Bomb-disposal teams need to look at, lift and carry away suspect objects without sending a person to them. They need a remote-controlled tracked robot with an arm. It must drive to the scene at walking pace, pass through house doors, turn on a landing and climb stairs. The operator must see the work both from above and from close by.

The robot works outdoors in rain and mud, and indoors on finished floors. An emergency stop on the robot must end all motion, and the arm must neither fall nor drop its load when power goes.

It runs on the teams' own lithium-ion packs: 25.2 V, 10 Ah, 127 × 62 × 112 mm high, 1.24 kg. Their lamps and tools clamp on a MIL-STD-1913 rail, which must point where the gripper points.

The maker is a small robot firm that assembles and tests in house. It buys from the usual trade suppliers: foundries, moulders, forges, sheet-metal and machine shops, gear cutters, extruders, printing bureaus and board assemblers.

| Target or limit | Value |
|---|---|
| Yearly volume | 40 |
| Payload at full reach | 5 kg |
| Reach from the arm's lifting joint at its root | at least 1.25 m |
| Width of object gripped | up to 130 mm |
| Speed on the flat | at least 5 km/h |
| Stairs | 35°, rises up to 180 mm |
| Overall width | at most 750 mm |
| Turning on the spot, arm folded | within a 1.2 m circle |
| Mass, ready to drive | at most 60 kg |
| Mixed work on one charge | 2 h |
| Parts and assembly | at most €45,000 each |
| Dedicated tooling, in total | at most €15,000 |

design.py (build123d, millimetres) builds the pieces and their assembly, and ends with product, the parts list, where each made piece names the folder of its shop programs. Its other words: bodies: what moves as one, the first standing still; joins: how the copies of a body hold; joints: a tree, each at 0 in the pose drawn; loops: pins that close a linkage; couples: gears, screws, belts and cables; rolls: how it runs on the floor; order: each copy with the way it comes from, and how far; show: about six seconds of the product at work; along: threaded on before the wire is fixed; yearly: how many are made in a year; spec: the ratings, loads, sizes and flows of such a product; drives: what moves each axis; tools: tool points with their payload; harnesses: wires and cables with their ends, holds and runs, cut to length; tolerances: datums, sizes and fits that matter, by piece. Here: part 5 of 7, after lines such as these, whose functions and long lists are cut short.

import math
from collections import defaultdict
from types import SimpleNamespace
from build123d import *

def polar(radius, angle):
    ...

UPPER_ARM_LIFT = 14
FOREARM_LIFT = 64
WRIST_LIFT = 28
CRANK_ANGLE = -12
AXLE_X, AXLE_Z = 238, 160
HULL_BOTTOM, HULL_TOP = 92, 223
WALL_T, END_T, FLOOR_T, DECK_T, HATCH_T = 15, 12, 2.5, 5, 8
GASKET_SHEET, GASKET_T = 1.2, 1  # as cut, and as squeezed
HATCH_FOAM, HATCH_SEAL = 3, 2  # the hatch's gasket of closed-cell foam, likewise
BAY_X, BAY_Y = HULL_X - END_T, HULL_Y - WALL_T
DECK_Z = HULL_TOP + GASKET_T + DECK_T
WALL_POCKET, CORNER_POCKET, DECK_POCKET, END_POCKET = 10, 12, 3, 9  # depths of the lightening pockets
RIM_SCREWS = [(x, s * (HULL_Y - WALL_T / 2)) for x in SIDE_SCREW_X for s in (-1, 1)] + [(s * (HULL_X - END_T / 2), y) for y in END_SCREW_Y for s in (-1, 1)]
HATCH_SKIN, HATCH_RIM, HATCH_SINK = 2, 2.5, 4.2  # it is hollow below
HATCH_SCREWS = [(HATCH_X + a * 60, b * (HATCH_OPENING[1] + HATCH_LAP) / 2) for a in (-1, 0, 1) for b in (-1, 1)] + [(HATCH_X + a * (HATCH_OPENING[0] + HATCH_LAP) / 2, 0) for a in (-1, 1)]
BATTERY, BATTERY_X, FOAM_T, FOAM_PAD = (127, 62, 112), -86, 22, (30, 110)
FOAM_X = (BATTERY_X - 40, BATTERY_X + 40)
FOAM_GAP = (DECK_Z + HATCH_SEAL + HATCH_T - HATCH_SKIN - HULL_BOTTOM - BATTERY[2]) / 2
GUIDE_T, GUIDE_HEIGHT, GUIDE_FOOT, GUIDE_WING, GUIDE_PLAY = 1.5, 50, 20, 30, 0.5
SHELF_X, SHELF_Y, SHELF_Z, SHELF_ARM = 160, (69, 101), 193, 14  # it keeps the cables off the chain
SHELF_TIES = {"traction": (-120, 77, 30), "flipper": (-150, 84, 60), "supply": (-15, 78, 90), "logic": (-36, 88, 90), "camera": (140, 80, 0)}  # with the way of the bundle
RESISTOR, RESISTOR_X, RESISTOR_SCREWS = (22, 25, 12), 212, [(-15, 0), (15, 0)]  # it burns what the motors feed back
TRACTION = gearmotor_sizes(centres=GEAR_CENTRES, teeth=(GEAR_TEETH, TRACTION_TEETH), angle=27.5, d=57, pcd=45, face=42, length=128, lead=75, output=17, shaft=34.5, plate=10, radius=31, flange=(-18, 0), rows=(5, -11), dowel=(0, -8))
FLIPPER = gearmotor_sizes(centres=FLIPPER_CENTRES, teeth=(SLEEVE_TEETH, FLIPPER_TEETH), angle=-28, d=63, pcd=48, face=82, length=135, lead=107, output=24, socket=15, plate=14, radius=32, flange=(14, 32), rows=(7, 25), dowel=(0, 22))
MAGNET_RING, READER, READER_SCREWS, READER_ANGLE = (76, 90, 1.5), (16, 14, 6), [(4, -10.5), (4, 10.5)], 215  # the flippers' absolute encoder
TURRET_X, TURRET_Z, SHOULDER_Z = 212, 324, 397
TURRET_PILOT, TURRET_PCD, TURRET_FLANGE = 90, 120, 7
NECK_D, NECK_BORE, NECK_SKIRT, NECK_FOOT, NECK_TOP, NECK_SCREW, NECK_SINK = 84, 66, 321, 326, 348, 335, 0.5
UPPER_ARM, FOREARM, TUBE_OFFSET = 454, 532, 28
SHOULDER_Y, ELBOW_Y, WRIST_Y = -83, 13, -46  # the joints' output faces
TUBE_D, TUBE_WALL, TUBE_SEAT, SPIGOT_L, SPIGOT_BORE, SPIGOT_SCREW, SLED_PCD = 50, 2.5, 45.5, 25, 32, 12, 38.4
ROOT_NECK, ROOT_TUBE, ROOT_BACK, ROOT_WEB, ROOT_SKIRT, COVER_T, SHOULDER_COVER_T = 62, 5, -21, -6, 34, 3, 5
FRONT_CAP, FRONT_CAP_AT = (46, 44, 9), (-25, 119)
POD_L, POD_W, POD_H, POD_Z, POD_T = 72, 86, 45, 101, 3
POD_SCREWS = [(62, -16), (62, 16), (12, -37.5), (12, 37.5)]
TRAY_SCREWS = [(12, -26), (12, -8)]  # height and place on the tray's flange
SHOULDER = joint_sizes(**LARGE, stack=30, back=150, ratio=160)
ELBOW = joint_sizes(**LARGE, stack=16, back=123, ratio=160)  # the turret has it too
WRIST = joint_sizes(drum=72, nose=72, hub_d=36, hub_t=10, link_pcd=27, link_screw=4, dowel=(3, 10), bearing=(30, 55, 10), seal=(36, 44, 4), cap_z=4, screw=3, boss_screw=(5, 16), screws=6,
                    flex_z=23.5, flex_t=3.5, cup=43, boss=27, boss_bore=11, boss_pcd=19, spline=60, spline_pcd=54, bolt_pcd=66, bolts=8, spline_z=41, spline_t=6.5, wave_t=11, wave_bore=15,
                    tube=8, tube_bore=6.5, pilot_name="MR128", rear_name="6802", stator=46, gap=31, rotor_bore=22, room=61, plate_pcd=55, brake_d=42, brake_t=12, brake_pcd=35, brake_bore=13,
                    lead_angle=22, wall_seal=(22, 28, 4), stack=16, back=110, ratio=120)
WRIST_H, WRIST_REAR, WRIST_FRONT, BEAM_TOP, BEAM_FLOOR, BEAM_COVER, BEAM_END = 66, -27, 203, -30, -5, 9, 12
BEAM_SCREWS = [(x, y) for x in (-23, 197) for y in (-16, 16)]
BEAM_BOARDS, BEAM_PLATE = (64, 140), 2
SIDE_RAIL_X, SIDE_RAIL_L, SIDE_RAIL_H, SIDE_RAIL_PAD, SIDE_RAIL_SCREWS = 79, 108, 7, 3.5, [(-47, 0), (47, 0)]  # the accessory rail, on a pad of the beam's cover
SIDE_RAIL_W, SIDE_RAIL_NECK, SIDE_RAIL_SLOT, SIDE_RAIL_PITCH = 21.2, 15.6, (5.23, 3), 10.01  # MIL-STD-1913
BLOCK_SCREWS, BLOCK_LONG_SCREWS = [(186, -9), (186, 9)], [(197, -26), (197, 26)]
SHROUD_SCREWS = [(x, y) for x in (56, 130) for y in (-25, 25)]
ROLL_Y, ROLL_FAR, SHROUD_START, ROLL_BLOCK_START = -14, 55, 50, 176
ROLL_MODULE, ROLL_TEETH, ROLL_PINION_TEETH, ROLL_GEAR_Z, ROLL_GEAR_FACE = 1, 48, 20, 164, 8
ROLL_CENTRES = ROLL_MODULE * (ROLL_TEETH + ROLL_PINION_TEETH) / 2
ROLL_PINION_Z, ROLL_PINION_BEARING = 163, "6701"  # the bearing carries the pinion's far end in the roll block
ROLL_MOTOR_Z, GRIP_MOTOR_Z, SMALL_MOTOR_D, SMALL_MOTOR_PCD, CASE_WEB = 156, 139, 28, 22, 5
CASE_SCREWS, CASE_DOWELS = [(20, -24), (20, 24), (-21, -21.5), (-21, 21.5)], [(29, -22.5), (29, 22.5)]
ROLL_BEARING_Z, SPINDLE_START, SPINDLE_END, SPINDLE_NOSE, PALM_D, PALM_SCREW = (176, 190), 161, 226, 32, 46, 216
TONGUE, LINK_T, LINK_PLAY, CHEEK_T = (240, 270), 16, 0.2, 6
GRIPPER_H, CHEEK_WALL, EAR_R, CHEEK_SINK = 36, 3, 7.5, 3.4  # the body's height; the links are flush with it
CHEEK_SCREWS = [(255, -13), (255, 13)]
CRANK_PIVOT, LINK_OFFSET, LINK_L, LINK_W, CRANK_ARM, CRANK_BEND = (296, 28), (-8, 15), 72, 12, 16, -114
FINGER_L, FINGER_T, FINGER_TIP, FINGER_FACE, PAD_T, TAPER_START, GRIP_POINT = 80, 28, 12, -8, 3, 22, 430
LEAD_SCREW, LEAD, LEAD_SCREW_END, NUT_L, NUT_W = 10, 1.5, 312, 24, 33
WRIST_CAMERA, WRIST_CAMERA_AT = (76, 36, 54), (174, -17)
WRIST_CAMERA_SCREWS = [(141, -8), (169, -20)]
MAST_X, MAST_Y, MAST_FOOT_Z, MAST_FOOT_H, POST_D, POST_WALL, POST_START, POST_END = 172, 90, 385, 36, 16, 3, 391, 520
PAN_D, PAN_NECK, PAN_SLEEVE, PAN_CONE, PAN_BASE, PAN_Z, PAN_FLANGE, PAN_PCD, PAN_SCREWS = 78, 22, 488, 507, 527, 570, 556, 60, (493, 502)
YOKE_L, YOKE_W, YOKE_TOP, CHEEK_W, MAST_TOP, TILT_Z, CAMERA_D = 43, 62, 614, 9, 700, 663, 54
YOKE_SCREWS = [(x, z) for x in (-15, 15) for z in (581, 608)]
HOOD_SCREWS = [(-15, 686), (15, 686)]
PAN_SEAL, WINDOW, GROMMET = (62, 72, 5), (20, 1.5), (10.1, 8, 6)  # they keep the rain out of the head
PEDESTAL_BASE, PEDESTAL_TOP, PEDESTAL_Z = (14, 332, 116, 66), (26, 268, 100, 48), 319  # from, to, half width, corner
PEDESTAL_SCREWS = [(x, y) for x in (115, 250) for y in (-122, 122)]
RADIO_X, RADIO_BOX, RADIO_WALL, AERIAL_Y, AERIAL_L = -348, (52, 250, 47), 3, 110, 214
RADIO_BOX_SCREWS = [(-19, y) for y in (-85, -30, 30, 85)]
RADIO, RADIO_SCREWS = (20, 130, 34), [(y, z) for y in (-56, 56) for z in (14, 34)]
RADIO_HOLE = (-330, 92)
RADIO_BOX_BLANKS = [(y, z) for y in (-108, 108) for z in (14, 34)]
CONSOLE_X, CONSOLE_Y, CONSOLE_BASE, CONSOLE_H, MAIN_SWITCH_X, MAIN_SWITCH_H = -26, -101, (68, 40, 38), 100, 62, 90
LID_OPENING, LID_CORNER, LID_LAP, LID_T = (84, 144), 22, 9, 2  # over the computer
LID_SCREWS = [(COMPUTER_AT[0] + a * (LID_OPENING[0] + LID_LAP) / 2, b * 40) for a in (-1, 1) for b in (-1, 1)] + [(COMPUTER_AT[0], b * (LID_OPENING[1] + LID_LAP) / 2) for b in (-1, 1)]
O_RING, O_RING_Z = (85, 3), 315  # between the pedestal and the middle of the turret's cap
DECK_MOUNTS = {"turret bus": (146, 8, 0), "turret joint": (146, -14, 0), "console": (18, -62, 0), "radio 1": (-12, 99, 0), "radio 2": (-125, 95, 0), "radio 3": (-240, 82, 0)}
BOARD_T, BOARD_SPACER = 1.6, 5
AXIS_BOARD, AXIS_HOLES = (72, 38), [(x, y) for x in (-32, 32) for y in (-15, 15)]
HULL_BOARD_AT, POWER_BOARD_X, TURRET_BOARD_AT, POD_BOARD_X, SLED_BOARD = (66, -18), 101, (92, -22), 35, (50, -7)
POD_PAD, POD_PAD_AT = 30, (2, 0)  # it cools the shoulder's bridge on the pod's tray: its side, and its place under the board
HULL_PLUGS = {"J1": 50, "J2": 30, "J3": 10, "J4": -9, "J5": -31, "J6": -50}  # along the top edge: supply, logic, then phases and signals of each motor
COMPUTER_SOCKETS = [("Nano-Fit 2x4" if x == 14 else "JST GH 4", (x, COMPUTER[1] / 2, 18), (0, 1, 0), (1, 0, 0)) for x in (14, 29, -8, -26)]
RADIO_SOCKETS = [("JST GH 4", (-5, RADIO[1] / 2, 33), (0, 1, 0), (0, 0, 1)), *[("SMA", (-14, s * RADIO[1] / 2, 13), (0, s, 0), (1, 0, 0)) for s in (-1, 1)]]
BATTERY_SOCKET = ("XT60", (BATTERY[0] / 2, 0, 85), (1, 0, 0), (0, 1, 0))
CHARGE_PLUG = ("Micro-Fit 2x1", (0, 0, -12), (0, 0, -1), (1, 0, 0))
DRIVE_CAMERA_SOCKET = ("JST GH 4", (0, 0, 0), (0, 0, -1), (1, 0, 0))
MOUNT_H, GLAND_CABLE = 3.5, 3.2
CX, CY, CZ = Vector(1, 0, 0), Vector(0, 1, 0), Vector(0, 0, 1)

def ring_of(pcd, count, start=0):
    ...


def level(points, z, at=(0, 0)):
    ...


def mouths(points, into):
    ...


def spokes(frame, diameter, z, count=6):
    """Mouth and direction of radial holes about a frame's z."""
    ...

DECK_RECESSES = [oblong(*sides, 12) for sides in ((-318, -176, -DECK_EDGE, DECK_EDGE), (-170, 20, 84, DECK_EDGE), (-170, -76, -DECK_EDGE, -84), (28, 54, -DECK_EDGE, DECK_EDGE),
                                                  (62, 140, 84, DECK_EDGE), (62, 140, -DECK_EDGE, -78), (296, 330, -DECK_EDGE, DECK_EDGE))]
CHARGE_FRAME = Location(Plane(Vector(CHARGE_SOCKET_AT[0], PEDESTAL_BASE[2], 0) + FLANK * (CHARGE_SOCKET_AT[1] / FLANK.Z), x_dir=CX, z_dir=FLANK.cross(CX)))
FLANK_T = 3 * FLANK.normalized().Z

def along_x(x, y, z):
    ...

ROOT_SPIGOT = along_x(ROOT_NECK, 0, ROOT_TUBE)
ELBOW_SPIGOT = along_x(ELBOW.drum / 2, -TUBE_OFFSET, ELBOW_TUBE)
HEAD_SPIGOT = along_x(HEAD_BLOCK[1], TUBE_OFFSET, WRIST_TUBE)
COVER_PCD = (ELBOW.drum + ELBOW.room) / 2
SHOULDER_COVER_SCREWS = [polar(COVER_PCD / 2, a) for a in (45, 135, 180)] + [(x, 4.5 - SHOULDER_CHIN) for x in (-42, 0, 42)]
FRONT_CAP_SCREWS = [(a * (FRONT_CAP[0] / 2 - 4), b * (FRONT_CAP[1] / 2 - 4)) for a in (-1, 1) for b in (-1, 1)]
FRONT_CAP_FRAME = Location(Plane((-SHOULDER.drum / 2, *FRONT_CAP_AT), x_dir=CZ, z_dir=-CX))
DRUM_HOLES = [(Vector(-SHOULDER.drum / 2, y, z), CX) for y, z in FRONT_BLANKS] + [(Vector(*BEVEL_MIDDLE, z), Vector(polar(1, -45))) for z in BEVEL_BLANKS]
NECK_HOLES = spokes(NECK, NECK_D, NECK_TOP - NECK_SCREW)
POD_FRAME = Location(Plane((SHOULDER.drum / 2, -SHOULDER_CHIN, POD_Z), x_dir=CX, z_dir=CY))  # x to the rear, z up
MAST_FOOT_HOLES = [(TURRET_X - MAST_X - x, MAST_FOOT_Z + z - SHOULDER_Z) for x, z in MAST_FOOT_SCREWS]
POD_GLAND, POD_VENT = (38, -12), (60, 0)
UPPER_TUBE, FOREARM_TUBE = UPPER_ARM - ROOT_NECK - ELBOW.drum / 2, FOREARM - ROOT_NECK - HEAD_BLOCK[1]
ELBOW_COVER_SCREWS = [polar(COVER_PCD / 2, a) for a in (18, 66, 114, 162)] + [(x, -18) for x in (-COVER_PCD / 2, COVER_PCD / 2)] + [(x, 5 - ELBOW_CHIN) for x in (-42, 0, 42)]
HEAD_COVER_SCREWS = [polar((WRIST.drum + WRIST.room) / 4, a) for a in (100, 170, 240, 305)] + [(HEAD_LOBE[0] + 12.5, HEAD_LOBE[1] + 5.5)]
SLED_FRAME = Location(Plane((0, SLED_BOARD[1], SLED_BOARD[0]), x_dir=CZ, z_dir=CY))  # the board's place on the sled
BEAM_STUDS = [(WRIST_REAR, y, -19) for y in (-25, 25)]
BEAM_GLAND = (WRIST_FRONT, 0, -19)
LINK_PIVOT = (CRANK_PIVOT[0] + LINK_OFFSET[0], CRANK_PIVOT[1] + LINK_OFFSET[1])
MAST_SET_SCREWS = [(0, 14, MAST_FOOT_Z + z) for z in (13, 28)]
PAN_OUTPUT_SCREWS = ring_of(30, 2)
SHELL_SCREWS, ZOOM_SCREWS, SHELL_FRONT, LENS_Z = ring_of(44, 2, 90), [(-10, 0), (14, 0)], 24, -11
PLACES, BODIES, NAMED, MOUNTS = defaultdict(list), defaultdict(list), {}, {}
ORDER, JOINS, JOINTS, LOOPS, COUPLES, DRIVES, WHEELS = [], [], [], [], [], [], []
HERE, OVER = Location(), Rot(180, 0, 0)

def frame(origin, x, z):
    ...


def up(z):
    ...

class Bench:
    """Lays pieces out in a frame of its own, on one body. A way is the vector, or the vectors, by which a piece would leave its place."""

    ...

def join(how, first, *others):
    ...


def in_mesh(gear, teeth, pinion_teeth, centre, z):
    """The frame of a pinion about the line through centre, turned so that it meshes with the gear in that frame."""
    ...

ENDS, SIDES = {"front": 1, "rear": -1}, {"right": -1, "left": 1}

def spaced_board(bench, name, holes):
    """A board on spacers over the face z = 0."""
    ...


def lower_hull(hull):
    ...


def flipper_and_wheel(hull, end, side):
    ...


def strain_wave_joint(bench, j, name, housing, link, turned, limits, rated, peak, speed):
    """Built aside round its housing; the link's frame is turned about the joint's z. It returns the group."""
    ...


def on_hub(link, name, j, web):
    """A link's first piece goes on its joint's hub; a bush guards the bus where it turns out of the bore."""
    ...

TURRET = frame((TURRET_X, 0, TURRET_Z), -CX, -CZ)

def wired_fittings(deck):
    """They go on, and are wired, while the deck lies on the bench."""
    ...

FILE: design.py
def deck_fittings(deck):
    box = deck.aside(Pos(RADIO_X, 0))
    box.put("Radio box")
    box.put("Radio", Pos(RADIO_BOX[0] / 2 - RADIO_WALL, 0), -50 * CZ)
    box.screw("Button screw M3x8", [(RADIO_BOX[0] / 2, y, z) for y, z in RADIO_SCREWS], -CX)
    box.screw("Button screw M3x5", [(RADIO_BOX[0] / 2, y, z) for y, z in RADIO_BOX_BLANKS], -CX)
    box.put_all("Aerial", [Pos(0, s * AERIAL_Y, RADIO_BOX[2]) for s in (-1, 1)], 20 * CZ)
    box.put_all("Panel nut M12", [Pos(0, s * AERIAL_Y, RADIO_BOX[2] - RADIO_WALL - 2) for s in (-1, 1)], -50 * CZ)
    deck.take("radio", box, 40 * CZ)
    deck.screw("Button screw M4x12", level(RADIO_BOX_SCREWS, -DECK_T, (RADIO_X, 0)), CZ)
    pedestal = deck.aside()
    pedestal.put("Pedestal")
    pedestal.put("O-ring", Pos(TURRET_X, 0, O_RING_Z - DECK_Z), 30 * CZ)
    inlet = pedestal.on(CHARGE_FRAME)
    inlet.put("Charge socket", HERE, 20 * CZ)
    inlet.put("Panel nut M16", up(-FLANK_T - 3), -15 * CZ)
    deck.take("pedestal", pedestal, 110 * CZ)
    deck.screw("Button screw M4x8", level(PEDESTAL_SCREWS, 4), -CZ)
    lid = deck.on(up(PEDESTAL_Z - DECK_Z - LID_T))
    lid.put("Lid gasket", up(-GASKET_T), 20 * CZ)
    lid.put("Service lid", HERE, 20 * CZ)
    lid.screw("Tapping screw 2.9x9.5", level(LID_SCREWS, LID_T), -CZ)


def upper_hull(hull):
    hull.put("Deck gasket", up(HULL_TOP), 30 * CZ)
    deck = hull.aside(up(DECK_Z))
    plate = deck.put("Deck", up(-DECK_T))
    join("glue", plate, deck.put("Cable bush 12", Pos(*RADIO_HOLE, -DECK_T), -10 * CZ))
    for name, (x, y, angle) in DECK_MOUNTS.items():
        deck.tie_mount(name, plate, (x, y, DECK_POCKET * any(recess.is_inside((x, y, 0)) for recess in DECK_RECESSES) - DECK_T), -CZ, Vector(polar(1, angle)))
    NAMED["turret board"] = spaced_board(deck.on(Pos(*TURRET_BOARD_AT, -DECK_T) * OVER * Rot(0, 0, 90)), "Axis board", AXIS_HOLES)
    deck.take("turret drive", strain_wave_joint(hull.on(TURRET), ELBOW, "turret", "Turret can", "turret", 0, [-175, 175], 87, 176, 25), 40 * CZ)
    deck.screw("Cap screw M5x12", level(ring_of(TURRET_PCD, 8, 22.5), TURRET_FLANGE, (TURRET_X, 0)), -CZ)
    wired_fittings(deck)
    hull.take("deck", deck, 60 * CZ)
    deck = hull.on(deck.place)
    deck.screw("Button screw M5x14", level(RIM_SCREWS, 0), -CZ)
    deck_fittings(deck)


def batteries(hull):
    hull.put_all("Battery", [Pos(BATTERY_X, s * (BATTERY[1] + GUIDE_PLAY) / 2, HULL_BOTTOM + FOAM_GAP) for s in (-1, 1)], 140 * CZ)
    hull.put("Hatch gasket", up(DECK_Z), 20 * CZ)
    hatch = hull.aside(up(DECK_Z + HATCH_SEAL))
    join("glue", hatch.put("Hatch"), *hatch.put_all("Battery pad", [Pos(x, 0, HATCH_T - HATCH_SKIN - FOAM_T) for x in FOAM_X], -30 * CZ))
    hull.take("hatch", hatch, 110 * CZ, 400 * CY)
    hull.put_all("Cap screw M4x20", mouths(level(HATCH_SCREWS, DECK_Z + HATCH_SEAL + HATCH_T - HATCH_SINK), -CZ), 120 * CZ, 400 * CY)


# ---------------------------------------------------------------- arm
def arm_link(link, tube, length, end_joint, spigot_frame, name):
    """A root on the hub, the tube, and the next joint with the axis board on its sled."""
    root = on_hub(link, "Arm root", ELBOW, -ROOT_WEB)
    link.tie_mount(link.body, root, (33, 0, ROOT_WEB), -CZ, CX)
    sled = end_joint.on(spigot_frame * up(SPIGOT_L))
    sled.put("Board sled", HERE, 20 * CZ)
    sled.screw("Cap screw M3x10", level(ring_of(SLED_PCD, 2, 90), 4), -CZ)
    NAMED[name + " board"] = sled.put("Axis board", SLED_FRAME, 30 * CY)
    sled.on(SLED_FRAME).screw("Tapping screw 2.9x8", level(AXIS_HOLES, BOARD_T), -CZ)
    pipe = link.on(ROOT_SPIGOT)
    found = pipe.put(tube, HERE, 40 * CZ)
    pipe.screw_round("Button screw M5x8", spokes(HERE, TUBE_D, SPIGOT_SCREW))
    pipe.take(name + " drive", end_joint, 130 * CZ)
    pipe.screw_round("Button screw M5x8", spokes(HERE, TUBE_D, length - SPIGOT_SCREW))
    join("glue", found, root)  # the far end is only screwed, so that the joint comes off with its board


def cover(bench, name, z, screws, size=4):
    bench.put(name, up(z), 30 * CZ)
    bench.screw(f"Button screw M{size}x8", level(screws, z + COVER_T), -CZ)


def pod(shoulder):
    tray, loose = shoulder.on(POD_FRAME), shoulder.aside(POD_FRAME)
    found = loose.put("Pod tray")
    loose.put("Vent", Pos(POD_VENT) * OVER, -20 * CZ)
    loose.put("Panel nut M8", Pos(*POD_VENT, POD_T), 20 * CZ)
    tray.take("pod tray", loose, 30 * CX)
    tray.screw("Button screw M4x8", [(POD_T, -y, z) for z, y in TRAY_SCREWS], -CX)
    board = tray.on(Pos(POD_BOARD_X, 0, POD_T) * Rot(0, 0, -90))
    join("glue", board.put("Pod thermal pad", Pos(POD_PAD_AT), 20 * CZ), found)
    NAMED["shoulder board"] = spaced_board(board, "Axis board", AXIS_HOLES)
    hood = tray.aside()
    hood.put("Pod hood")
    NAMED["pod gland"] = hood.put("Gland", Pos(*POD_GLAND, POD_H), 20 * CZ)
    hood.put("Panel nut M8", Pos(*POD_GLAND, POD_H - 6), -50 * CZ)
    tray.take("pod hood", hood, 50 * CZ)
    tray.screw("Cap screw M3x45", level(POD_SCREWS, POD_H - 3), -CZ)


def gripper(hand):
    jaws = hand.on(frame((0, 0, 0), CZ, CY))
    hand.put("Palm", HERE, 120 * CZ)
    hand.screw_round("Button screw M4x12", spokes(HERE, PALM_D, PALM_SCREW, 4))
    ball = Vector(CRANK_PIVOT) + polar(CRANK_ARM, CRANK_BEND + CRANK_ANGLE)
    nut = jaws.on(HERE, "grip nut").put("Grip nut", Pos(ball.X, 0), 50 * CX)
    inside = (LINK_T + LINK_PLAY) / 2
    halves = {"left": jaws, "right": jaws.on(OVER)}
    cheeks = []

    def cheek(half):
        cheeks.append(half.put("Gripper cheek", up(inside), 30 * CZ))
        half.screw("Button screw M5x12", level(CHEEK_SCREWS, GRIPPER_H / 2 - CHEEK_SINK), -CZ)

    cheek(halves["right"])
    for side, half in halves.items():
        jaws.step([half.on(HERE, side + " crank").copy("Gripper crank", Pos(CRANK_PIVOT) * Rot(0, 0, CRANK_ANGLE))], 30 * CZ)
        for part, pivot in (("crank", CRANK_PIVOT), ("link", LINK_PIVOT)):
            half.on(Pos(pivot)).hinge(f"{side} {part}", f"{side} {part}")
    cheek(halves["left"])
    for side, half in halves.items():
        join("press", cheeks[0], half.put("Dowel 6x28", Pos(*CRANK_PIVOT, -14), 40 * CZ))
        knuckle = half.on(Pos(Vector(CRANK_PIVOT) + polar(LINK_L, CRANK_ANGLE)), side + " crank")
        finger = knuckle.aside(HERE, side + " finger")
        found = finger.put("Finger")
        join("glue", found, *[finger.put(pad, frame((0, FINGER_FACE, 0), CX, -CY), -10 * CY) for pad in ("Finger pad", "Heel pad")])
        knuckle.take(side + " finger", finger, 50 * CX)
        tip = knuckle.on(HERE, finger.body)
        join("press", found, tip.put("Dowel 6x28", up(-14), 40 * CZ))
        half.on(Pos(LINK_PIVOT) * Rot(0, 0, CRANK_ANGLE), side + " link").put("Gripper link", HERE, 50 * CY)
        join("press", cheeks[0], half.put("Dowel 6x36", Pos(*LINK_PIVOT, -GRIPPER_H / 2), 50 * CZ))
        join("press", found, tip.put("Dowel 6x36", Pos(*LINK_OFFSET, -GRIPPER_H / 2), 50 * CZ))
        knuckle.hinge(finger.body, finger.body)
        LOOPS.extend([{"between": [side + " link", finger.body], "at": knuckle.point(*LINK_OFFSET), "axis": half.vector(CZ)},
                      {"between": ["grip nut", side + " crank"], "type": "slot", "at": half.point(ball), "axis": half.vector(CZ), "along": half.vector(CY)}])
    JOINTS.append({"name": "grip nut", "type": "slide", "on": hand.body, "moves": "grip nut", "at": jaws.point(ball.X, 0), "axis": jaws.vector(CX), "range": NUT_TRAVEL})
    return nut


NUT_TRAVEL = [-0.4, 18]
ROLL = frame((0, 0, ROLL_Y - WRIST_Y), CZ, CX)


def roll_unit(beam):
    block = beam.aside(ROLL)
    hand, screw = block.on(HERE, "hand"), block.on(HERE, "grip screw")
    found = block.put("Roll block")
    block.bearing("6805", up(ROLL_BEARING_Z[0]), hand.body, -20 * CZ)
    block.bearing("6805", up(ROLL_BEARING_Z[1]), hand.body, 30 * CZ)
    join("press", found, block.bearing(ROLL_PINION_BEARING, Pos(ROLL_CENTRES, 0, ROLL_BLOCK_START), "roll motor", -20 * CZ)[0])
    join("press", found, block.put("Seal 28x38x5", up(WRIST_FRONT - 5), 20 * CZ))
    join("press", found, *block.put_all("Dowel 3x10", [Pos(*p, ROLL_BLOCK_START - 5) for p in CASE_DOWELS], -20 * CZ))
    hand.put("Roll spindle", HERE, 60 * CZ)
    hand.put("Key 4x4x8", Pos(10, 0, ROLL_GEAR_Z + 2), 10 * CX)
    gear = hand.put("Roll gear", up(ROLL_GEAR_Z), -30 * CZ)
    hand.wind("Retaining ring 25", up(ROLL_GEAR_Z - 1.2))
    hand.unit("Thrust bearing", "Thrust washer", screw.body, up(SPINDLE_START - 4), -20 * CZ)
    lead_screw = screw.put("Lead screw", HERE, -170 * CZ)
    screw.wind("Retaining ring 10", up(SPINDLE_END + 0.15))

    case = block.aside()
    case.put("Gear case")
    shaft = Bench(in_mesh(block.place, ROLL_TEETH, ROLL_PINION_TEETH, block.point(ROLL_CENTRES, 0, 0), ROLL_MOTOR_Z), "roll motor", case.steps)
    grip_motor = case.unit("Grip gearmotor", "Grip gearmotor shaft", screw.body, up(GRIP_MOTOR_Z), -30 * CZ)
    roll_motor = case.step([case.copy("Roll gearmotor", Pos(ROLL_CENTRES, 0, ROLL_MOTOR_Z)), shaft.copy("Roll gearmotor shaft")], -30 * CZ)
    for x, z in ((0, GRIP_MOTOR_Z), (ROLL_CENTRES, ROLL_MOTOR_Z)):
        case.screw("Countersunk screw M3x10", level(ring_of(SMALL_MOTOR_PCD, 2, 90), z + CASE_WEB, (x, 0)), -CZ)
    join("glue", shaft.put("Key 2x2x8", Pos(1.8, 0, 7), 3 * CX, 20 * CZ), roll_motor[1])
    pinion = shaft.put("Roll pinion", up(ROLL_PINION_Z - ROLL_MOTOR_Z), 30 * CZ)
    join("press", pinion, roll_motor[1])
    block.take("gear case", case, -50 * CZ)
    block.screw("Cap screw M4x25", level(CASE_SCREWS, ROLL_MOTOR_Z), CZ)
    nut = gripper(hand)

    block.hinge("wrist roll", hand.body, z=ROLL_BEARING_Z[1])
    block.on(Pos(ROLL_CENTRES, 0)).hinge("roll motor", "roll motor", z=ROLL_MOTOR_Z)
    hand.hinge("grip", screw.body, z=SPINDLE_END, range=[-360 * travel / LEAD for travel in reversed(NUT_TRAVEL)])
    COUPLES.extend([{"follows": "roll motor", "drive": "wrist roll", "ratio": -ROLL_TEETH / ROLL_PINION_TEETH, "between": [pinion, gear]}, {"follows": "grip nut", "drive": "grip", "ratio": -LEAD / 360, "between": [nut, lead_screw]}])
    DRIVES.extend([{"joint": "wrist roll", "by": roll_motor, "rated": 10, "peak": 14, "speed": 60, "brake": True}, {"joint": "grip", "by": grip_motor, "rated": 4, "peak": 5, "speed": 600, "with": "wrist roll"}])
    NAMED["roll unit"] = block
    return block


def wrist_link(beam):
    found = on_hub(beam, "Wrist beam", WRIST, -BEAM_FLOOR)
    beam.tie_mount("beam", found, (14, WRIST_H / 2 - 3, -20), -CY, CX)
    beam.take("roll unit", roll_unit(beam), 150 * CZ)
    beam.screw("Cap screw M4x16", level(BLOCK_SCREWS, BEAM_FLOOR), CZ)
    beam.screw("Cap screw M4x35", level(BLOCK_LONG_SCREWS, BEAM_TOP + 6), CZ)
    shroud = beam.aside(ROLL)
    shroud.tie_mount("shroud", shroud.put("Wrist shroud"), (ROLL_FAR, 16, 135), CX, CZ)
    shroud.put("Wrist camera", Pos(ROLL_FAR, WRIST_CAMERA_AT[1], WRIST_CAMERA_AT[0]), 20 * CX)
    shroud.screw("Cap screw M3x8", [(ROLL_FAR - 3, y, z) for z, y in WRIST_CAMERA_SCREWS], CX)
    beam.take("shroud", shroud, 100 * CZ)
    beam.screw("Tapping screw 2.9x9.5", level(SHROUD_SCREWS, 0), CZ)
    for name, x in zip(("grip board", "roll board"), BEAM_BOARDS):
        board = beam.on(Pos(x, 0, BEAM_FLOOR) * OVER)
        NAMED[name] = board.put("Axis board", HERE, 40 * CZ)
        board.screw("Cap screw M3x8", level(AXIS_HOLES, BOARD_T), -CZ)
    beam.put("Beam plate", along_x(WRIST_REAR - BEAM_PLATE, 0, 0), -20 * CX)
    beam.put_all("Thumb screw", mouths([(x - BEAM_PLATE, y, z) for x, y, z in BEAM_STUDS], CX), -20 * CX)
    NAMED["beam gland"] = beam.put("Long gland", mouths([BEAM_GLAND], -CX)[0], 20 * CX)
    beam.put("Beam cover", up(BEAM_TOP), -30 * CZ)
    beam.screw("Button screw M3x14", level(BEAM_SCREWS, BEAM_TOP - BEAM_COVER), CZ)
    rail = beam.on(Pos(SIDE_RAIL_X, 0, BEAM_TOP - BEAM_COVER - SIDE_RAIL_PAD) * OVER)
    rail.put("Accessory rail", HERE, 20 * CZ)
    rail.screw("Tapping screw 2.9x9.5", level(SIDE_RAIL_SCREWS, SIDE_RAIL_H - SIDE_RAIL_SLOT[1]), -CZ)


def mast(turret):
    post = turret.on(Pos(MAST_X, MAST_Y))
    post.put("Mast post", HERE, 50 * CZ)
    post.screw("Set screw M5x6", MAST_SET_SCREWS, -CY)
    housing = post.put("Pan housing", HERE, 50 * CZ)
    post.screw("Button screw M3x6", [(0, -PAN_NECK / 2, z) for z in PAN_SCREWS], CY)
    pan = post.unit("Pan drive", "Pan drive output", "yoke", HERE, 45 * CZ)  # it is plugged above the open housing; the slack goes back into the loop under the foot
    post.screw("Tapping screw 2.9x9.5", level(ring_of(PAN_PCD, 3), PAN_FLANGE + 3), -CZ)
    join("press", housing, post.put("Seal {}x{}x{}".format(*PAN_SEAL), up(PAN_Z - 1) * OVER, 20 * CZ))
    yoke = post.on(HERE, "yoke")
    base = yoke.put("Yoke base", HERE, 30 * CZ)
    yoke.put_all("Cap screw M3x10", mouths(level(PAN_OUTPUT_SCREWS, PAN_Z + 5), -CZ), 55 * CZ)
    cheeks = [yoke.on(frame((0, s * YOKE_W / 2, 0), -s * CX, s * CY)) for s in (1, -1)]
    axis = yoke.on(frame((0, 0, TILT_Z), CX, -CY))
    camera = axis.aside(HERE, "camera")
    join("glue", camera.put("Camera shell"), camera.put("Window", along_x(SHELL_FRONT - WINDOW[1], 0, LENS_Z), 10 * CX))
    camera.put("Zoom camera", HERE, 60 * CZ)
    camera.screw("Countersunk screw M3x12", level(ZOOM_SCREWS, -30), CZ)
    tilt = camera.unit("Tilt drive", "Tilt drive output", "yoke", HERE, 30 * CZ)
    camera.screw("Tapping screw 2.9x9.5", level(SHELL_SCREWS, 27.5), -CZ)
    for cheek in cheeks:
        if cheek is cheeks[1]:
            axis.put("Tilt pin", HERE, 20 * CZ)
            cheeks[0].screw("Button screw M3x8", [(0, TILT_Z, CHEEK_W)], -CZ)
            yoke.take("camera", camera, -30 * CY)
            join("glue", base, cheek.put("Grommet", HERE, 10 * CZ))
        cheek.put("Yoke cheek", HERE, 30 * CZ)
        cheek.screw("Tapping screw 2.9x16", level(YOKE_SCREWS, CHEEK_W), -CZ)
    cheeks[1].screw("Button screw M3x8", [(0, TILT_Z, CHEEK_W)], -CZ)
    yoke.put("Camera hood", HERE, 70 * CZ)
    for cheek in cheeks:
        cheek.screw("Button screw M3x10", level(HOOD_SCREWS, CHEEK_W + 2.5), -CZ)
    post.hinge("pan", "yoke", z=PAN_Z, range=[-180, 180])
    axis.hinge("tilt", "camera", range=[-80, 80])
    DRIVES.extend([{"joint": "pan", "by": pan, "rated": 1.5, "peak": 3, "speed": 60}, {"joint": "tilt", "by": tilt, "rated": 0.6, "peak": 1.2, "speed": 60}])


def arm(hull):
    """Each range is the joint's own; the controller stops the arm short of hull, flippers and mast.
    With 5 kg it lowers the front flippers before the load goes beyond 1000 from the turret, and with the wheels off it then keeps the arm straight ahead; else the robot would tip."""
    turret = hull.on(HERE, "turret")
    on_hub(turret.on(TURRET), "Turret flange", ELBOW, -ROOT_WEB)
    shoulder = turret.on(frame((TURRET_X, SHOULDER_Y, SHOULDER_Z), -CX, CY))
    turret.take("shoulder drive", strain_wave_joint(shoulder, SHOULDER, "shoulder", "Shoulder housing", "upper arm", UPPER_ARM_LIFT, [-12, 168], 140, 229, 15), 40 * CZ)
    shoulder.screw_round("Countersunk screw M5x14", [(mouth + into * NECK_SINK, into) for mouth, into in NECK_HOLES])
    shoulder.screw_round("Button screw M3x5", DRUM_HOLES)
    pod(shoulder)
    upper_arm = shoulder.on(Rot(0, 0, UPPER_ARM_LIFT), "upper arm")
    elbow = upper_arm.on(Pos(UPPER_ARM, TUBE_OFFSET, ELBOW_Y - SHOULDER_Y) * Rot(0, 180, 0))
    arm_link(upper_arm, "Upper arm tube", UPPER_TUBE, strain_wave_joint(elbow, ELBOW, "elbow", "Elbow housing", "forearm", UPPER_ARM_LIFT + FOREARM_LIFT, [-73, 227], 87, 176, 20), ELBOW_SPIGOT, "elbow")
    forearm = elbow.on(Rot(0, 0, UPPER_ARM_LIFT + FOREARM_LIFT), "forearm")
    wrist = forearm.on(Pos(FOREARM, -TUBE_OFFSET, ELBOW_Y - WRIST_Y) * Rot(0, 180, 0))
    turned = 180 + FOREARM_LIFT - WRIST_LIFT
    arm_link(forearm, "Forearm tube", FOREARM_TUBE, strain_wave_joint(wrist, WRIST, "wrist", "Wrist head", "wrist link", turned, [-119, 101], 30, 54, 30), HEAD_SPIGOT, "wrist")
    beam = wrist.on(Rot(0, 0, turned), "wrist link")
    wrist_link(beam)
    NAMED.update({"upper arm": upper_arm, "forearm": forearm, "beam": beam})

    cover(wrist, "Head cover", WRIST.back, HEAD_COVER_SCREWS, 2.5)
    cover(elbow, "Elbow cover", ELBOW.back, ELBOW_COVER_SCREWS)
    for link in (upper_arm, forearm):
        cover(link.on(OVER), "Root cover", -ROOT_BACK, ring_of(COVER_PCD, 4, 45))
    shoulder.put("Front cap", FRONT_CAP_FRAME, -30 * CX)
    shoulder.on(FRONT_CAP_FRAME).screw("Cap screw M3x10", level(FRONT_CAP_SCREWS, FRONT_CAP[2] - 3), -CZ)
    lid = shoulder.aside(up(SHOULDER.back))
    lid.put("Shoulder cover")
    Bench(Pos(MAST_X, MAST_Y), "turret", lid.steps).put("Mast foot", HERE, 20 * CY)
    lid.screw("Button screw M5x12", level(MAST_FOOT_HOLES, 0), CZ)
    shoulder.take("shoulder cover", lid, 30 * CZ)
    shoulder.screw("Button screw M4x10", level(SHOULDER_COVER_SCREWS, SHOULDER.back + SHOULDER_COVER_T), -CZ)
    mast(turret)


def lay_out():
    hull = Bench(HERE, "hull", ORDER)
    lower_hull(hull)
    upper_hull(hull)
    arm(hull)
    for end in ENDS:
        for side in SIDES:
            flipper_and_wheel(hull, end, side)
    batteries(hull)


def copies(name, piece):
    return [place * piece for place in PLACES[name]]


lay_out()


# Rails
#   PACKS   two 7S packs, 25.2 V and 29.4 V when full, each through a 30 A fuse and an ideal diode, so that neither feeds the other
#   INLET   the charge socket, 29.4 V 5 A, through a 7 A fuse and a diode to each pack; its pins are dead without the charger
#   VM      PACKS through two solid-state switches in series, 100 A, with a soft start: 25 A to each hull drive board, and two branches of 7.5 A up the arm; all motors
#   VBRAKE  PACKS through a 3 A fuse, the stop button and a switch: all brakes, 2.1 A, chopped down to their 24 V
#   VAUX    PACKS through a 3 A fuse and the main switch: computer, radio, cameras, mast and the boards' logic, 2.5 A
#   +3V3    made from VAUX on each board, 0.6 A: controller and encoders
# Each pole of the stop button opens one of VM's switches. The first also breaks VBRAKE itself: the spring brakes close, and each drive board sees it and lets its bridges go.
# The computer's watchdog drops both rails too. After a stop the power board waits for the operator's reset, and tries each switch alone before it closes both.
# Above 30.8 V on VM a chopper burns what the motors feed back in the brake resistor, 350 W; the axis boards' bridges lock out at 32.5 V at the earliest, and report faults to their controller.
# Loads
#   traction motor 16 A, 32 A peak; flipper motor 5.6 A, 7 A peak  hull drive board J3 and J5, half bridges for 55 A, the flipper's behind an 8 A fuse; "... motor" harnesses
#   their brakes and encoders                                      hull drive board J4 and J6, 1.1 A resettable fuse and switches, RS-485; the same harnesses
#   the flippers' absolute encoders                                hull drive board J7, RS-485; "... flipper encoder"
#   shoulder 4.5 A, 8 A peak; turret, elbow 3 A; wrist 2 A         axis board J3, bridge for 8 A; "... joint" harnesses, with brake and encoder
#   roll 0.8 A, grip 1.8 A                                         axis board J3; "... motor" harnesses, with encoder and the roll's brake
#   pan, tilt, zoom camera; wrist camera                           axis board J4 in the pod and in the beam, 0.75 A resettable fuse; "Mast", "Tilt", "Zoom camera", "Wrist camera"
#   drive cameras, radio                                           the computer's fused ports; screened cables
# At rated torque and speed, turret and shoulder together draw 5.3 A from the arm's first branch; elbow, wrist, roll and grip 5.9 A from its second.
# The bus carries these, VAUX and VBRAKE behind 1.5 A resettable fuses, CAN, and 10BASE-T1S for the video, from board to board. Pairs and triples are twisted from PTFE wire; signals are screened where they lie beside the hull motors' phases.
HARNESSES = []
ENCODER_NETS = [("+3V3", "red"), ("GND", "black"), ("ENC_A", "white"), ("ENC_B", "green")]
CAMERA_NETS = [("VCAM", "orange"), ("GND", "black"), ("CANH", "yellow"), ("CANL", "green"), ("T1P", "blue"), ("T1N", "white")]
VIDEO_NETS = CAMERA_NETS[:2] + CAMERA_NETS[4:]
BUS_NETS, BUS_PINS = [("VAUX", "orange"), ("VBRAKE", "brown"), *CAMERA_NETS[2:]], (2, 7, 3, 8, 4, 9)
BRAKE_NETS = [("VBRAKE", "brown"), ("BRAKE", "grey")]
PHASES = list(zip("UVW", ("yellow", "green", "blue")))
FREE_LENGTHS = {  # of each stretch of a harness, in turn
    "right drive supply": [155, 49], "right drive logic": [165, 46], "right traction motor": [95, 85, 205], "front flipper motor": [80, 63, 185], "front flipper encoder": [56], "right pack": [145], "left drive supply": [180, 49],
    "left drive logic": [235, 46], "left traction motor": [95, 85, 220], "rear flipper motor": [80, 63, 185], "rear flipper encoder": [56], "left pack": [145], "brake resistor": [90], "charge": [240], "computer": [165], "rear camera": [150, 135, 115, 280],
    "front camera": [115, 265], "radio": [155, 118, 118, 160], "aerial 1": [49], "aerial 2": [49], "console": [300, 70, 25, 130], "arm supply": [200], "turret joint": [75, 60, 50, 45],
    "shoulder joint": [62, 50, 34, 30], "elbow joint": [57, 65, 45, 45], "wrist joint": [120, 60, 45, 45], "turret bus": [75, 290, 85], "shoulder bus": [160, 255, 430], "elbow bus": [120, 230, 480],
    "wrist bus": [160, 215, 48], "roll bus": [32], "grip motor": [105], "roll motor": [145], "wrist camera": [70, 215, 150], "mast": [50, 390], "tilt": [105], "zoom camera": [65],
}
TWISTED, JACKETED = "0.14 twisted PTFE cable", "0.14 black FEP cable"
HULL = Bench(HERE, "hull", [])


def way(bench, *points):
    return [bench.point(*p) for p in points]

class Harness:
    def __init__(self, name, after):
        self.ends, self.holds, self.runs, self.wires, self.cables = {}, {}, [], [], []
        HARNESSES.append({"name": name.capitalize(), "after": after, **vars(self)})
        self.lengths = iter(FREE_LENGTHS[name])

    def board(self, key, copy, ref, **more):
        self.ends[key] = {"board": copy, "ref": ref, "keyed": "by a label", **more}

    def end(self, key, copy, bench, by, at, out, row, **more):
        self.ends[key] = {"on": copy, "by": by, "at": bench.point(*at), "out": bench.vector(out), "row": bench.vector(row), **({} if by in ("lead", "solder") else {"keyed": "by a label"}), **more}

    def hold(self, key, bench, at, along, **how):
        self.holds[key] = {"at": bench.point(*at), "along": bench.vector(along), **how}

    def tie(self, key, mount, diameter=4.2, **more):
        copy, bench = MOUNTS[mount]
        self.hold(key, bench, (0, 0, MOUNT_H + diameter / 2), CX, tie=copy, **more)

    def shelf_tie(self, key, side, place, diameter):
        shelf = NAMED[side + " shelf"]
        x, y, angle = SHELF_TIES[place]
        self.hold(key, shelf.bench, (x, y, SHELF_Z + GUIDE_T + diameter / 2), Vector(polar(1, angle)), tie=shelf.copy)

    def run(self, *via, cover=None):
        via = [item for stop in via[:-1] for item in ([stop, next(self.lengths)] if isinstance(stop, str) else [stop])] + [via[-1]]
        self.runs.append({"via": via, "cover": cover} if cover else via)

    def wire(self, net, start, end, size, amps):
        self.wires.append([net, start, end, size, amps])

    def cable(self, kind, diameter, start, end, nets, start_pins=range(1, 8), end_pins=range(1, 8), amps=0.1):
        cores = [[net, str(a), str(b), colour, amps] for (net, colour), a, b in zip(nets, start_pins, end_pins)]
        self.cables.append({"kind": f"{len(cores)}x{kind}", "d": diameter, "from": start, "to": end, "cores": cores})

    def bus(self, *branches, signals=BUS_NETS):
        """A twisted pair for each branch of the motors' supply: net, its pin at each end, and amps. Each return lies five pins on."""
        for net, start, end, amps in branches:
            self.cable("0.5 twisted PTFE robot cable", 2.7, "a", "b", [(net, "red"), ("GND", "black")], (start, start + 5), (end, end + 5), amps)
        self.cable("0.14 twisted PTFE robot cable", 2.6, "a", "b", signals, BUS_PINS, BUS_PINS, 1.1)

    def loose_bus(self, *branches):
        """The same for a joint: thin single wires and two thin pairs, which lie loose beside each other and bear its twist."""
        for net, start, end, amps in branches:
            self.wire(net, f"a.{start}", f"b.{end}", "AWG20 red PTFE flex", amps)
            self.wire("GND", f"a.{start + 5}", f"b.{end + 5}", "AWG20 black PTFE flex", amps)
        for (net, colour), pin in zip(BUS_NETS[:2], BUS_PINS):
            self.wire(net, f"a.{pin}", f"b.{pin}", f"AWG26 {colour} PTFE flex", 1.1)
        for k in (2, 4):
            self.cable("0.14 twisted PTFE robot cable", 1.6, "a", "b", BUS_NETS[k:k + 2], BUS_PINS[k:], BUS_PINS[k:])


def hull_wiring(side):
    """In the frame of that side's shelf: the board lies at -x, +y."""
    s, k = SIDES[side], 1 if side == "right" else 2
    board, shelf, after = NAMED[side + " wall"].board, NAMED[side + " shelf"].bench, "Cable shelf-2"
    above = lambda ref, z, inward=0, ahead=0: (HULL_PLUGS[ref] - HULL_BOARD_AT[0] + ahead, BAY_Y - 6 - inward, z)
    supply = Harness(side + " drive supply", after)
    supply.board("a", "Power board-1", f"J{k + 2}")
    supply.board("b", board, "J1")
    logic = Harness(side + " drive logic", after)
    logic.board("a", "Power board-1", f"J{k + 4}")
    logic.board("b", board, "J2")
    for harness, ref, place, diameter, points in ((supply, "J1", "supply", 7.4, [(96, 46, 150), (60, 46, 184), (5 - 12 * s, 56, 200)]), (logic, "J2", "logic", 3, [(118, 52, 150), (84, 62, 190), (22 - 30 * s, 71, 208)])):
        harness.shelf_tie("t", side, place, diameter)
        lay = "twisted" if harness is supply else None
        harness.run("a", *way(HULL, *[(x, s * y, z) for x, y, z in points]), "t", cover=lay)
        harness.run("t", shelf.point(*above(ref, 207 if lay else 204, 12)), "b", cover=lay)
    supply.wire("GND", "a.1", "b.1", "AWG14 black silicone", 20)
    supply.wire(f"DRIVE{k}>VM", "a.2", "b.2", "AWG14 red silicone", 20)
    logic.cable("0.34 twisted PTFE cable", 3, "a", "b", [BUS_NETS[n] for n in (0, 2, 1, 3)], amps=0.5)

    end = "front" if side == "right" else "rear"
    motors = [("traction", side, TRACTION, ("J3", "J4"), (1.5, 4.2), 16, 7.4, [(-146, 54, 200), (-176, 14, 196), (-232, -28, 192)]),
              ("flipper", end, FLIPPER, ("J5", "J6"), (0.5, 2.9), 5.6, 6.1, [(-164, 58, 200), (-180, 34, 192), (-208, 25, 158), (-238, 25, 132)])]
    for n, (kind, name, m, (phases, signals), size, amps, diameter, points) in enumerate(motors, 1):
        motor, harness = NAMED[f"{name} {kind} motor"], Harness(f"{name} {kind} motor", after)
        harness.board("p", board, phases)
        harness.board("s", board, signals)
        harness.end("m", motor.motor[0], motor.bench, "lead", (-m.d / 2, 0, -m.lead), -CX, CZ)
        harness.shelf_tie("t", side, kind, diameter)
        harness.run("p", *way(shelf, above(phases, 206, 6, -3), (above(phases, 0)[0] - 18, SHELF_TIES[kind][1] + 17, 205)), "t")
        harness.run("s", *way(shelf, above(signals, 200, 2, -5), above(signals, 206, 9, -16)), "t")
        harness.run("t", *way(shelf, *points), "m", cover="braid")
        harness.cable(f"{size[0]} twisted PTFE cable", size[1], "p", "m", [(f"{phase}{n}", colour) for phase, colour in PHASES], amps=round(amps * math.sqrt(2 / 3), 1))  # r.m.s.: a phase conducts two thirds of the time
        harness.cable("0.08 screened PTFE cable", 2.6, "s", "m", [("COILS", "brown"), (f"BRAKE{n}", "grey"), *ENCODER_NETS], (1, 4, 2, 5, 3, 6), range(4, 10), 0.3)

    wall = NAMED[side + " wall"]
    angle = Harness(end + " flipper encoder", board)
    angle.board("a", board, "J7")
    angle.end("b", wall.reader, wall.reader_bench, "lead", (READER[0] / 2, 0, READER[2] / 2), CX, CY)
    angle.run("a", "b")
    angle.cable(TWISTED, 2.1, "a", "b", ENCODER_NETS)

    pack = Harness(side + " pack", after)
    pack.board("a", "Power board-1", f"J{k}")
    pack.end("b", f"Battery-{k}", HULL.on(PLACES["Battery"][k - 1]), *BATTERY_SOCKET)
    pack.run("a", *way(HULL, (40, s * 35, 165), (42, s * 33, 200), (15, s * 31, 200)), "b")
    pack.wire("GND", "a.1", "b.1", "AWG14 black silicone", 20)
    pack.wire(f"PACK{k}", "a.2", "b.2", "AWG14 red silicone", 20)


def deck_wiring():
    """What belongs to the hull is laid before the deck goes on, and plugged into the computer from above. What belongs to the deck is laid on the bench.
    Arm supply and console are long enough to plug with the deck held up 150."""
    open_hull, bench_top, computer, radio = "Cable shelf-2", "@console", HULL.on(PLACES["Computer"][0]), HULL.on(PLACES["Radio"][0])
    down = lambda socket: way(computer, (socket[1][0], 65, 11), (socket[1][0], 75, -7))
    dump = Harness("brake resistor", "Power board-1")
    dump.board("a", "Power board-1", "J10")
    dump.end("b", "Brake resistor-1", HULL.on(PLACES["Brake resistor"][0]), "lead", (0, -RESISTOR[1] / 2, RESISTOR[2] / 2), -CY, CX, pitch=5)
    dump.run("a", *way(HULL, (176, -32, 132), (196, -36, 124), (210, -32, 104)), "b")
    dump.wire("DUMP", "a.1", "b.1", "AWG18 white silicone", 2)
    dump.wire("VM", "a.2", "b.2", "AWG18 red silicone", 2)

    charge = Harness("charge", open_hull)
    charge.board("a", "Power board-1", "J11")
    charge.end("b", "Charge socket-1", HULL.on(PLACES["Charge socket"][0]), *CHARGE_PLUG, after="@pedestal")
    charge.run("a", *way(HULL, (34, 2, 135), (62, 22, 150), (92, 50, 178), (101, 68, 215), (101, 69, 250)), "b", cover="twisted")
    charge.wire("GND", "a.1", "b.1", "AWG18 black silicone", 5)
    charge.wire("INLET", "a.2", "b.2", "AWG18 red silicone", 5)

    feed = Harness("computer", open_hull)
    feed.board("a", "Power board-1", "J8")
    feed.end("b", "Computer-1", computer, *COMPUTER_SOCKETS[0], after="@deck")
    feed.run("a", *way(HULL, (138, 24, 140), (118, 42, 190)), *down(COMPUTER_SOCKETS[0])[::-1], "b", cover="braid")
    feed.wire("VAUX", "a.2", "b.2", "AWG22 orange silicone", 1.5)
    feed.wire("GND", "a.5", "b.5", "AWG22 black silicone", 1.5)
    feed.cable(TWISTED, 2.4, "a", "b", [("WATCHDOG", "violet"), *BUS_NETS[2:]], *[(6, 3, 7, 4, 8)] * 2)

    front, rear = NAMED["front camera"], NAMED["rear camera"]
    ports = {"rear camera": (rear.copy, rear.bench, DRIVE_CAMERA_SOCKET, [[(126, 80, 209), (112, 106, 212)], [], [(-153, 112, 215)], [(-194, 100, 213), (-198, 60, 211), (-216, 12, 204), (-240, 2, 174), (-268, 0, 161), (-300, 0, AXLE_Z)]]),
             "front camera": (front.copy, front.bench, DRIVE_CAMERA_SOCKET, [[(97, 72, 204), (116, 79, 197)], [(185, 74, 203), (228, 44, 208), (246, 16, 178), (270, 1, 161), (300, 0, AXLE_Z)]]),
             "radio": ("Radio-1", radio, RADIO_SOCKETS[0], [[(56, 82, 204), (24, 96, 212)], [], [(-180, 86, 216)], [(-280, 83, 209), (-314, 89, 204), (*RADIO_HOLE, 228), (-330, 87, 251)]])}
    for socket, (name, (copy, bench, port, stretches)) in zip(COMPUTER_SOCKETS[1:], ports.items()):
        cable, via = Harness(name, bench_top if name == "radio" else open_hull), ["a", *down(socket)]
        cable.end("a", "Computer-1", computer, *socket, after=bench_top if name == "radio" else "@deck")
        cable.end("b", copy, bench, *port, after=copy)
        for k, points in enumerate(stretches[:-1], 1):
            if name == "front camera":
                cable.shelf_tie(f"t{k}", "left", "camera", 4)
            else:
                cable.tie(f"t{k}", f"{name} {k}", 4)
            via += [*way(HULL, *points), f"t{k}"]
        cable.run(*via, *way(HULL, *stretches[-1]), "b")
        cable.cable("0.14 screened cable", 4, "a", "b", VIDEO_NETS, amps=0.4)

    for k, (socket, s) in enumerate(zip(RADIO_SOCKETS[1:], (-1, 1)), 1):
        coax = Harness(f"aerial {k}", f"Panel nut M12-{k}")
        coax.end("a", "Radio-1", radio, *socket)
        coax.end("b", f"Aerial-{k}", HULL.on(PLACES["Aerial"][k - 1]), "lead", (0, 0, -10), -CZ, CX)
        coax.run("a", radio.point(-19, s * (AERIAL_Y - 8), 17), "b")
        coax.cables.append({"kind": "coax RG178", "d": 1.8, "from": "a", "to": "b"})

    console, switches = HULL.on(Pos(CONSOLE_X, CONSOLE_Y, DECK_Z)), Harness("console", bench_top)
    switches.board("a", "Power board-1", "J9", fitted_in_place=True, after="@deck")
    for key, k in (("stop", 1), ("main", 2)):
        switches.end(key, f"Contact block-{k}", HULL.on(PLACES["Contact block"][k - 1]), "solder", (0, 0, -20), -CZ, CY, pitch=4, after=f"Contact block-{k}")
    switches.tie("t", "console", 5.2)
    switches.hold("y", console, (3, 3, -6), (0.2, 0.3, -1))
    switches.run("a", *way(HULL, (136, 2, 140), (104, 22, 160), (66, 8, 160), (62, -24, 150), (80, -50, 166), (66, -62, 200), (42, -62, 217)), "t", *way(HULL, (-8, -72, 213), (-20, -92, 212)), "y", cover="braid")
    switches.run("y", "stop")
    switches.run("y", *way(console, (12, 0, 5), (50, 0, 5), (MAIN_SWITCH_X, 0, 25)), "main")
    switches.cable("0.34 twisted PTFE cable", 2.3, "a", "main", [("FUSED", "red"), ("VAUX", "orange")], amps=2.5)
    switches.cable("0.34 twisted PTFE cable", 2.3, "a", "stop", [("BRAKES", "brown"), ("RUN1", "yellow")], (3, 4), amps=2.1)
    switches.cable(TWISTED, 1.8, "a", "stop", [("POLE2", "white"), ("RUN2", "blue")], (5, 6), (3, 4))

    feed = Harness("arm supply", open_hull)
    feed.board("a", "Power board-1", "J7")
    feed.board("b", NAMED["turret board"], "J1")
    feed.run("a", *way(HULL, (136, -20, 144), (116, -20, 160), (96, -20, 146), (76, -24, 134), (66, -36, 146), (84, -48, 170)), "b", cover="braid")
    feed.bus(("ARM1>VM", 1, 1, 5.3), ("ARM2>VM2", 5, 5, 5.9), signals=[(f"ARM_{net}>{net}", colour) for net, colour in BUS_NETS[:2]] + BUS_NETS[2:])


def joint_wiring(name, after, amps, breakout, along, stem, branches):
    """Motor, brake and encoder of a joint; the points are in its frame."""
    joint, harness = NAMED[name], Harness(name + " joint", after)
    j, bench = joint.sizes, joint.bench
    harness.board("a", NAMED[name + " board"], "J3", fitted_in_place=True)
    harness.end("m", joint.stator, bench, "lead", (j.lead_r - 1, 0, j.stack_end + 4), CZ, CY, pitch=1.4)
    harness.end("k", joint.brake, bench, *j.brake_socket, fitted_in_place=True)
    harness.end("e", joint.encoder, bench, *j.encoder_socket, fitted_in_place=True)
    if name == "turret":
        harness.tie("y", "turret joint")
    else:
        harness.hold("y", bench, breakout, along)
    harness.run("a", *way(bench, *stem), "y", cover="braid")
    for key, points in zip("mke", branches):
        harness.run("y", *way(bench, *points), *[bench.point(j.lead_r, 0, j.brake_z + 2)] * (key == "m"), key)
    for pin, (phase, colour) in enumerate(PHASES, 1):
        harness.wire(phase, f"a.{pin + 6}", f"m.{pin}", f"AWG{20 if amps > 4 else 22} {colour} PTFE", amps)
    harness.cable(TWISTED, 1.8, "a", "k", BRAKE_NETS, (6, 10), amps=0.3)
    harness.cable(TWISTED, 2.1, "a", "e", ENCODER_NETS)


def through(name):
    """Along a joint's axis, from the rear to the hub."""
    joint = NAMED[name]
    return way(joint.bench, (0, 0, joint.sizes.end), (0, 0, joint.sizes.stack_z), (0, 0, joint.sizes.flex_z), (0, 0, 0))


def coiled(link, start, end, turns):
    """Slack that lies in an arm tube, so that the next board is plugged before it goes in."""
    steps = 6 * turns
    return [link.point(start + (end - start) * k / steps, y, ROOT_TUBE + z) for k in range(1, steps) for y, z in [polar(14, 60 * k - 90)]]


def bus_wiring(name, following, branches, before, across, beyond, mounts, refs=("J2", "J1"), **more):
    """The bus from a joint's board through that joint to the next board; it twists between its two ties, which are closed with the joint at the middle of its range."""
    harness = Harness(name + " bus", more.pop("after"))
    for key, board, ref in zip("ab", (name, following), refs):
        harness.board(key, NAMED[board + " board"], ref, fitted_in_place=True, **more.get(key, {}))
    for key, mount in zip(("t1", "t2"), mounts):
        harness.tie(key, mount, 3.4 + len(branches), **more.get(key, {}))
    harness.run("a", *before, "t1", cover="braid")
    harness.run("t1", *across[0], *through(name), *across[1], "t2")
    harness.run("t2", *beyond, "b", cover="braid")
    harness.loose_bus(*branches)
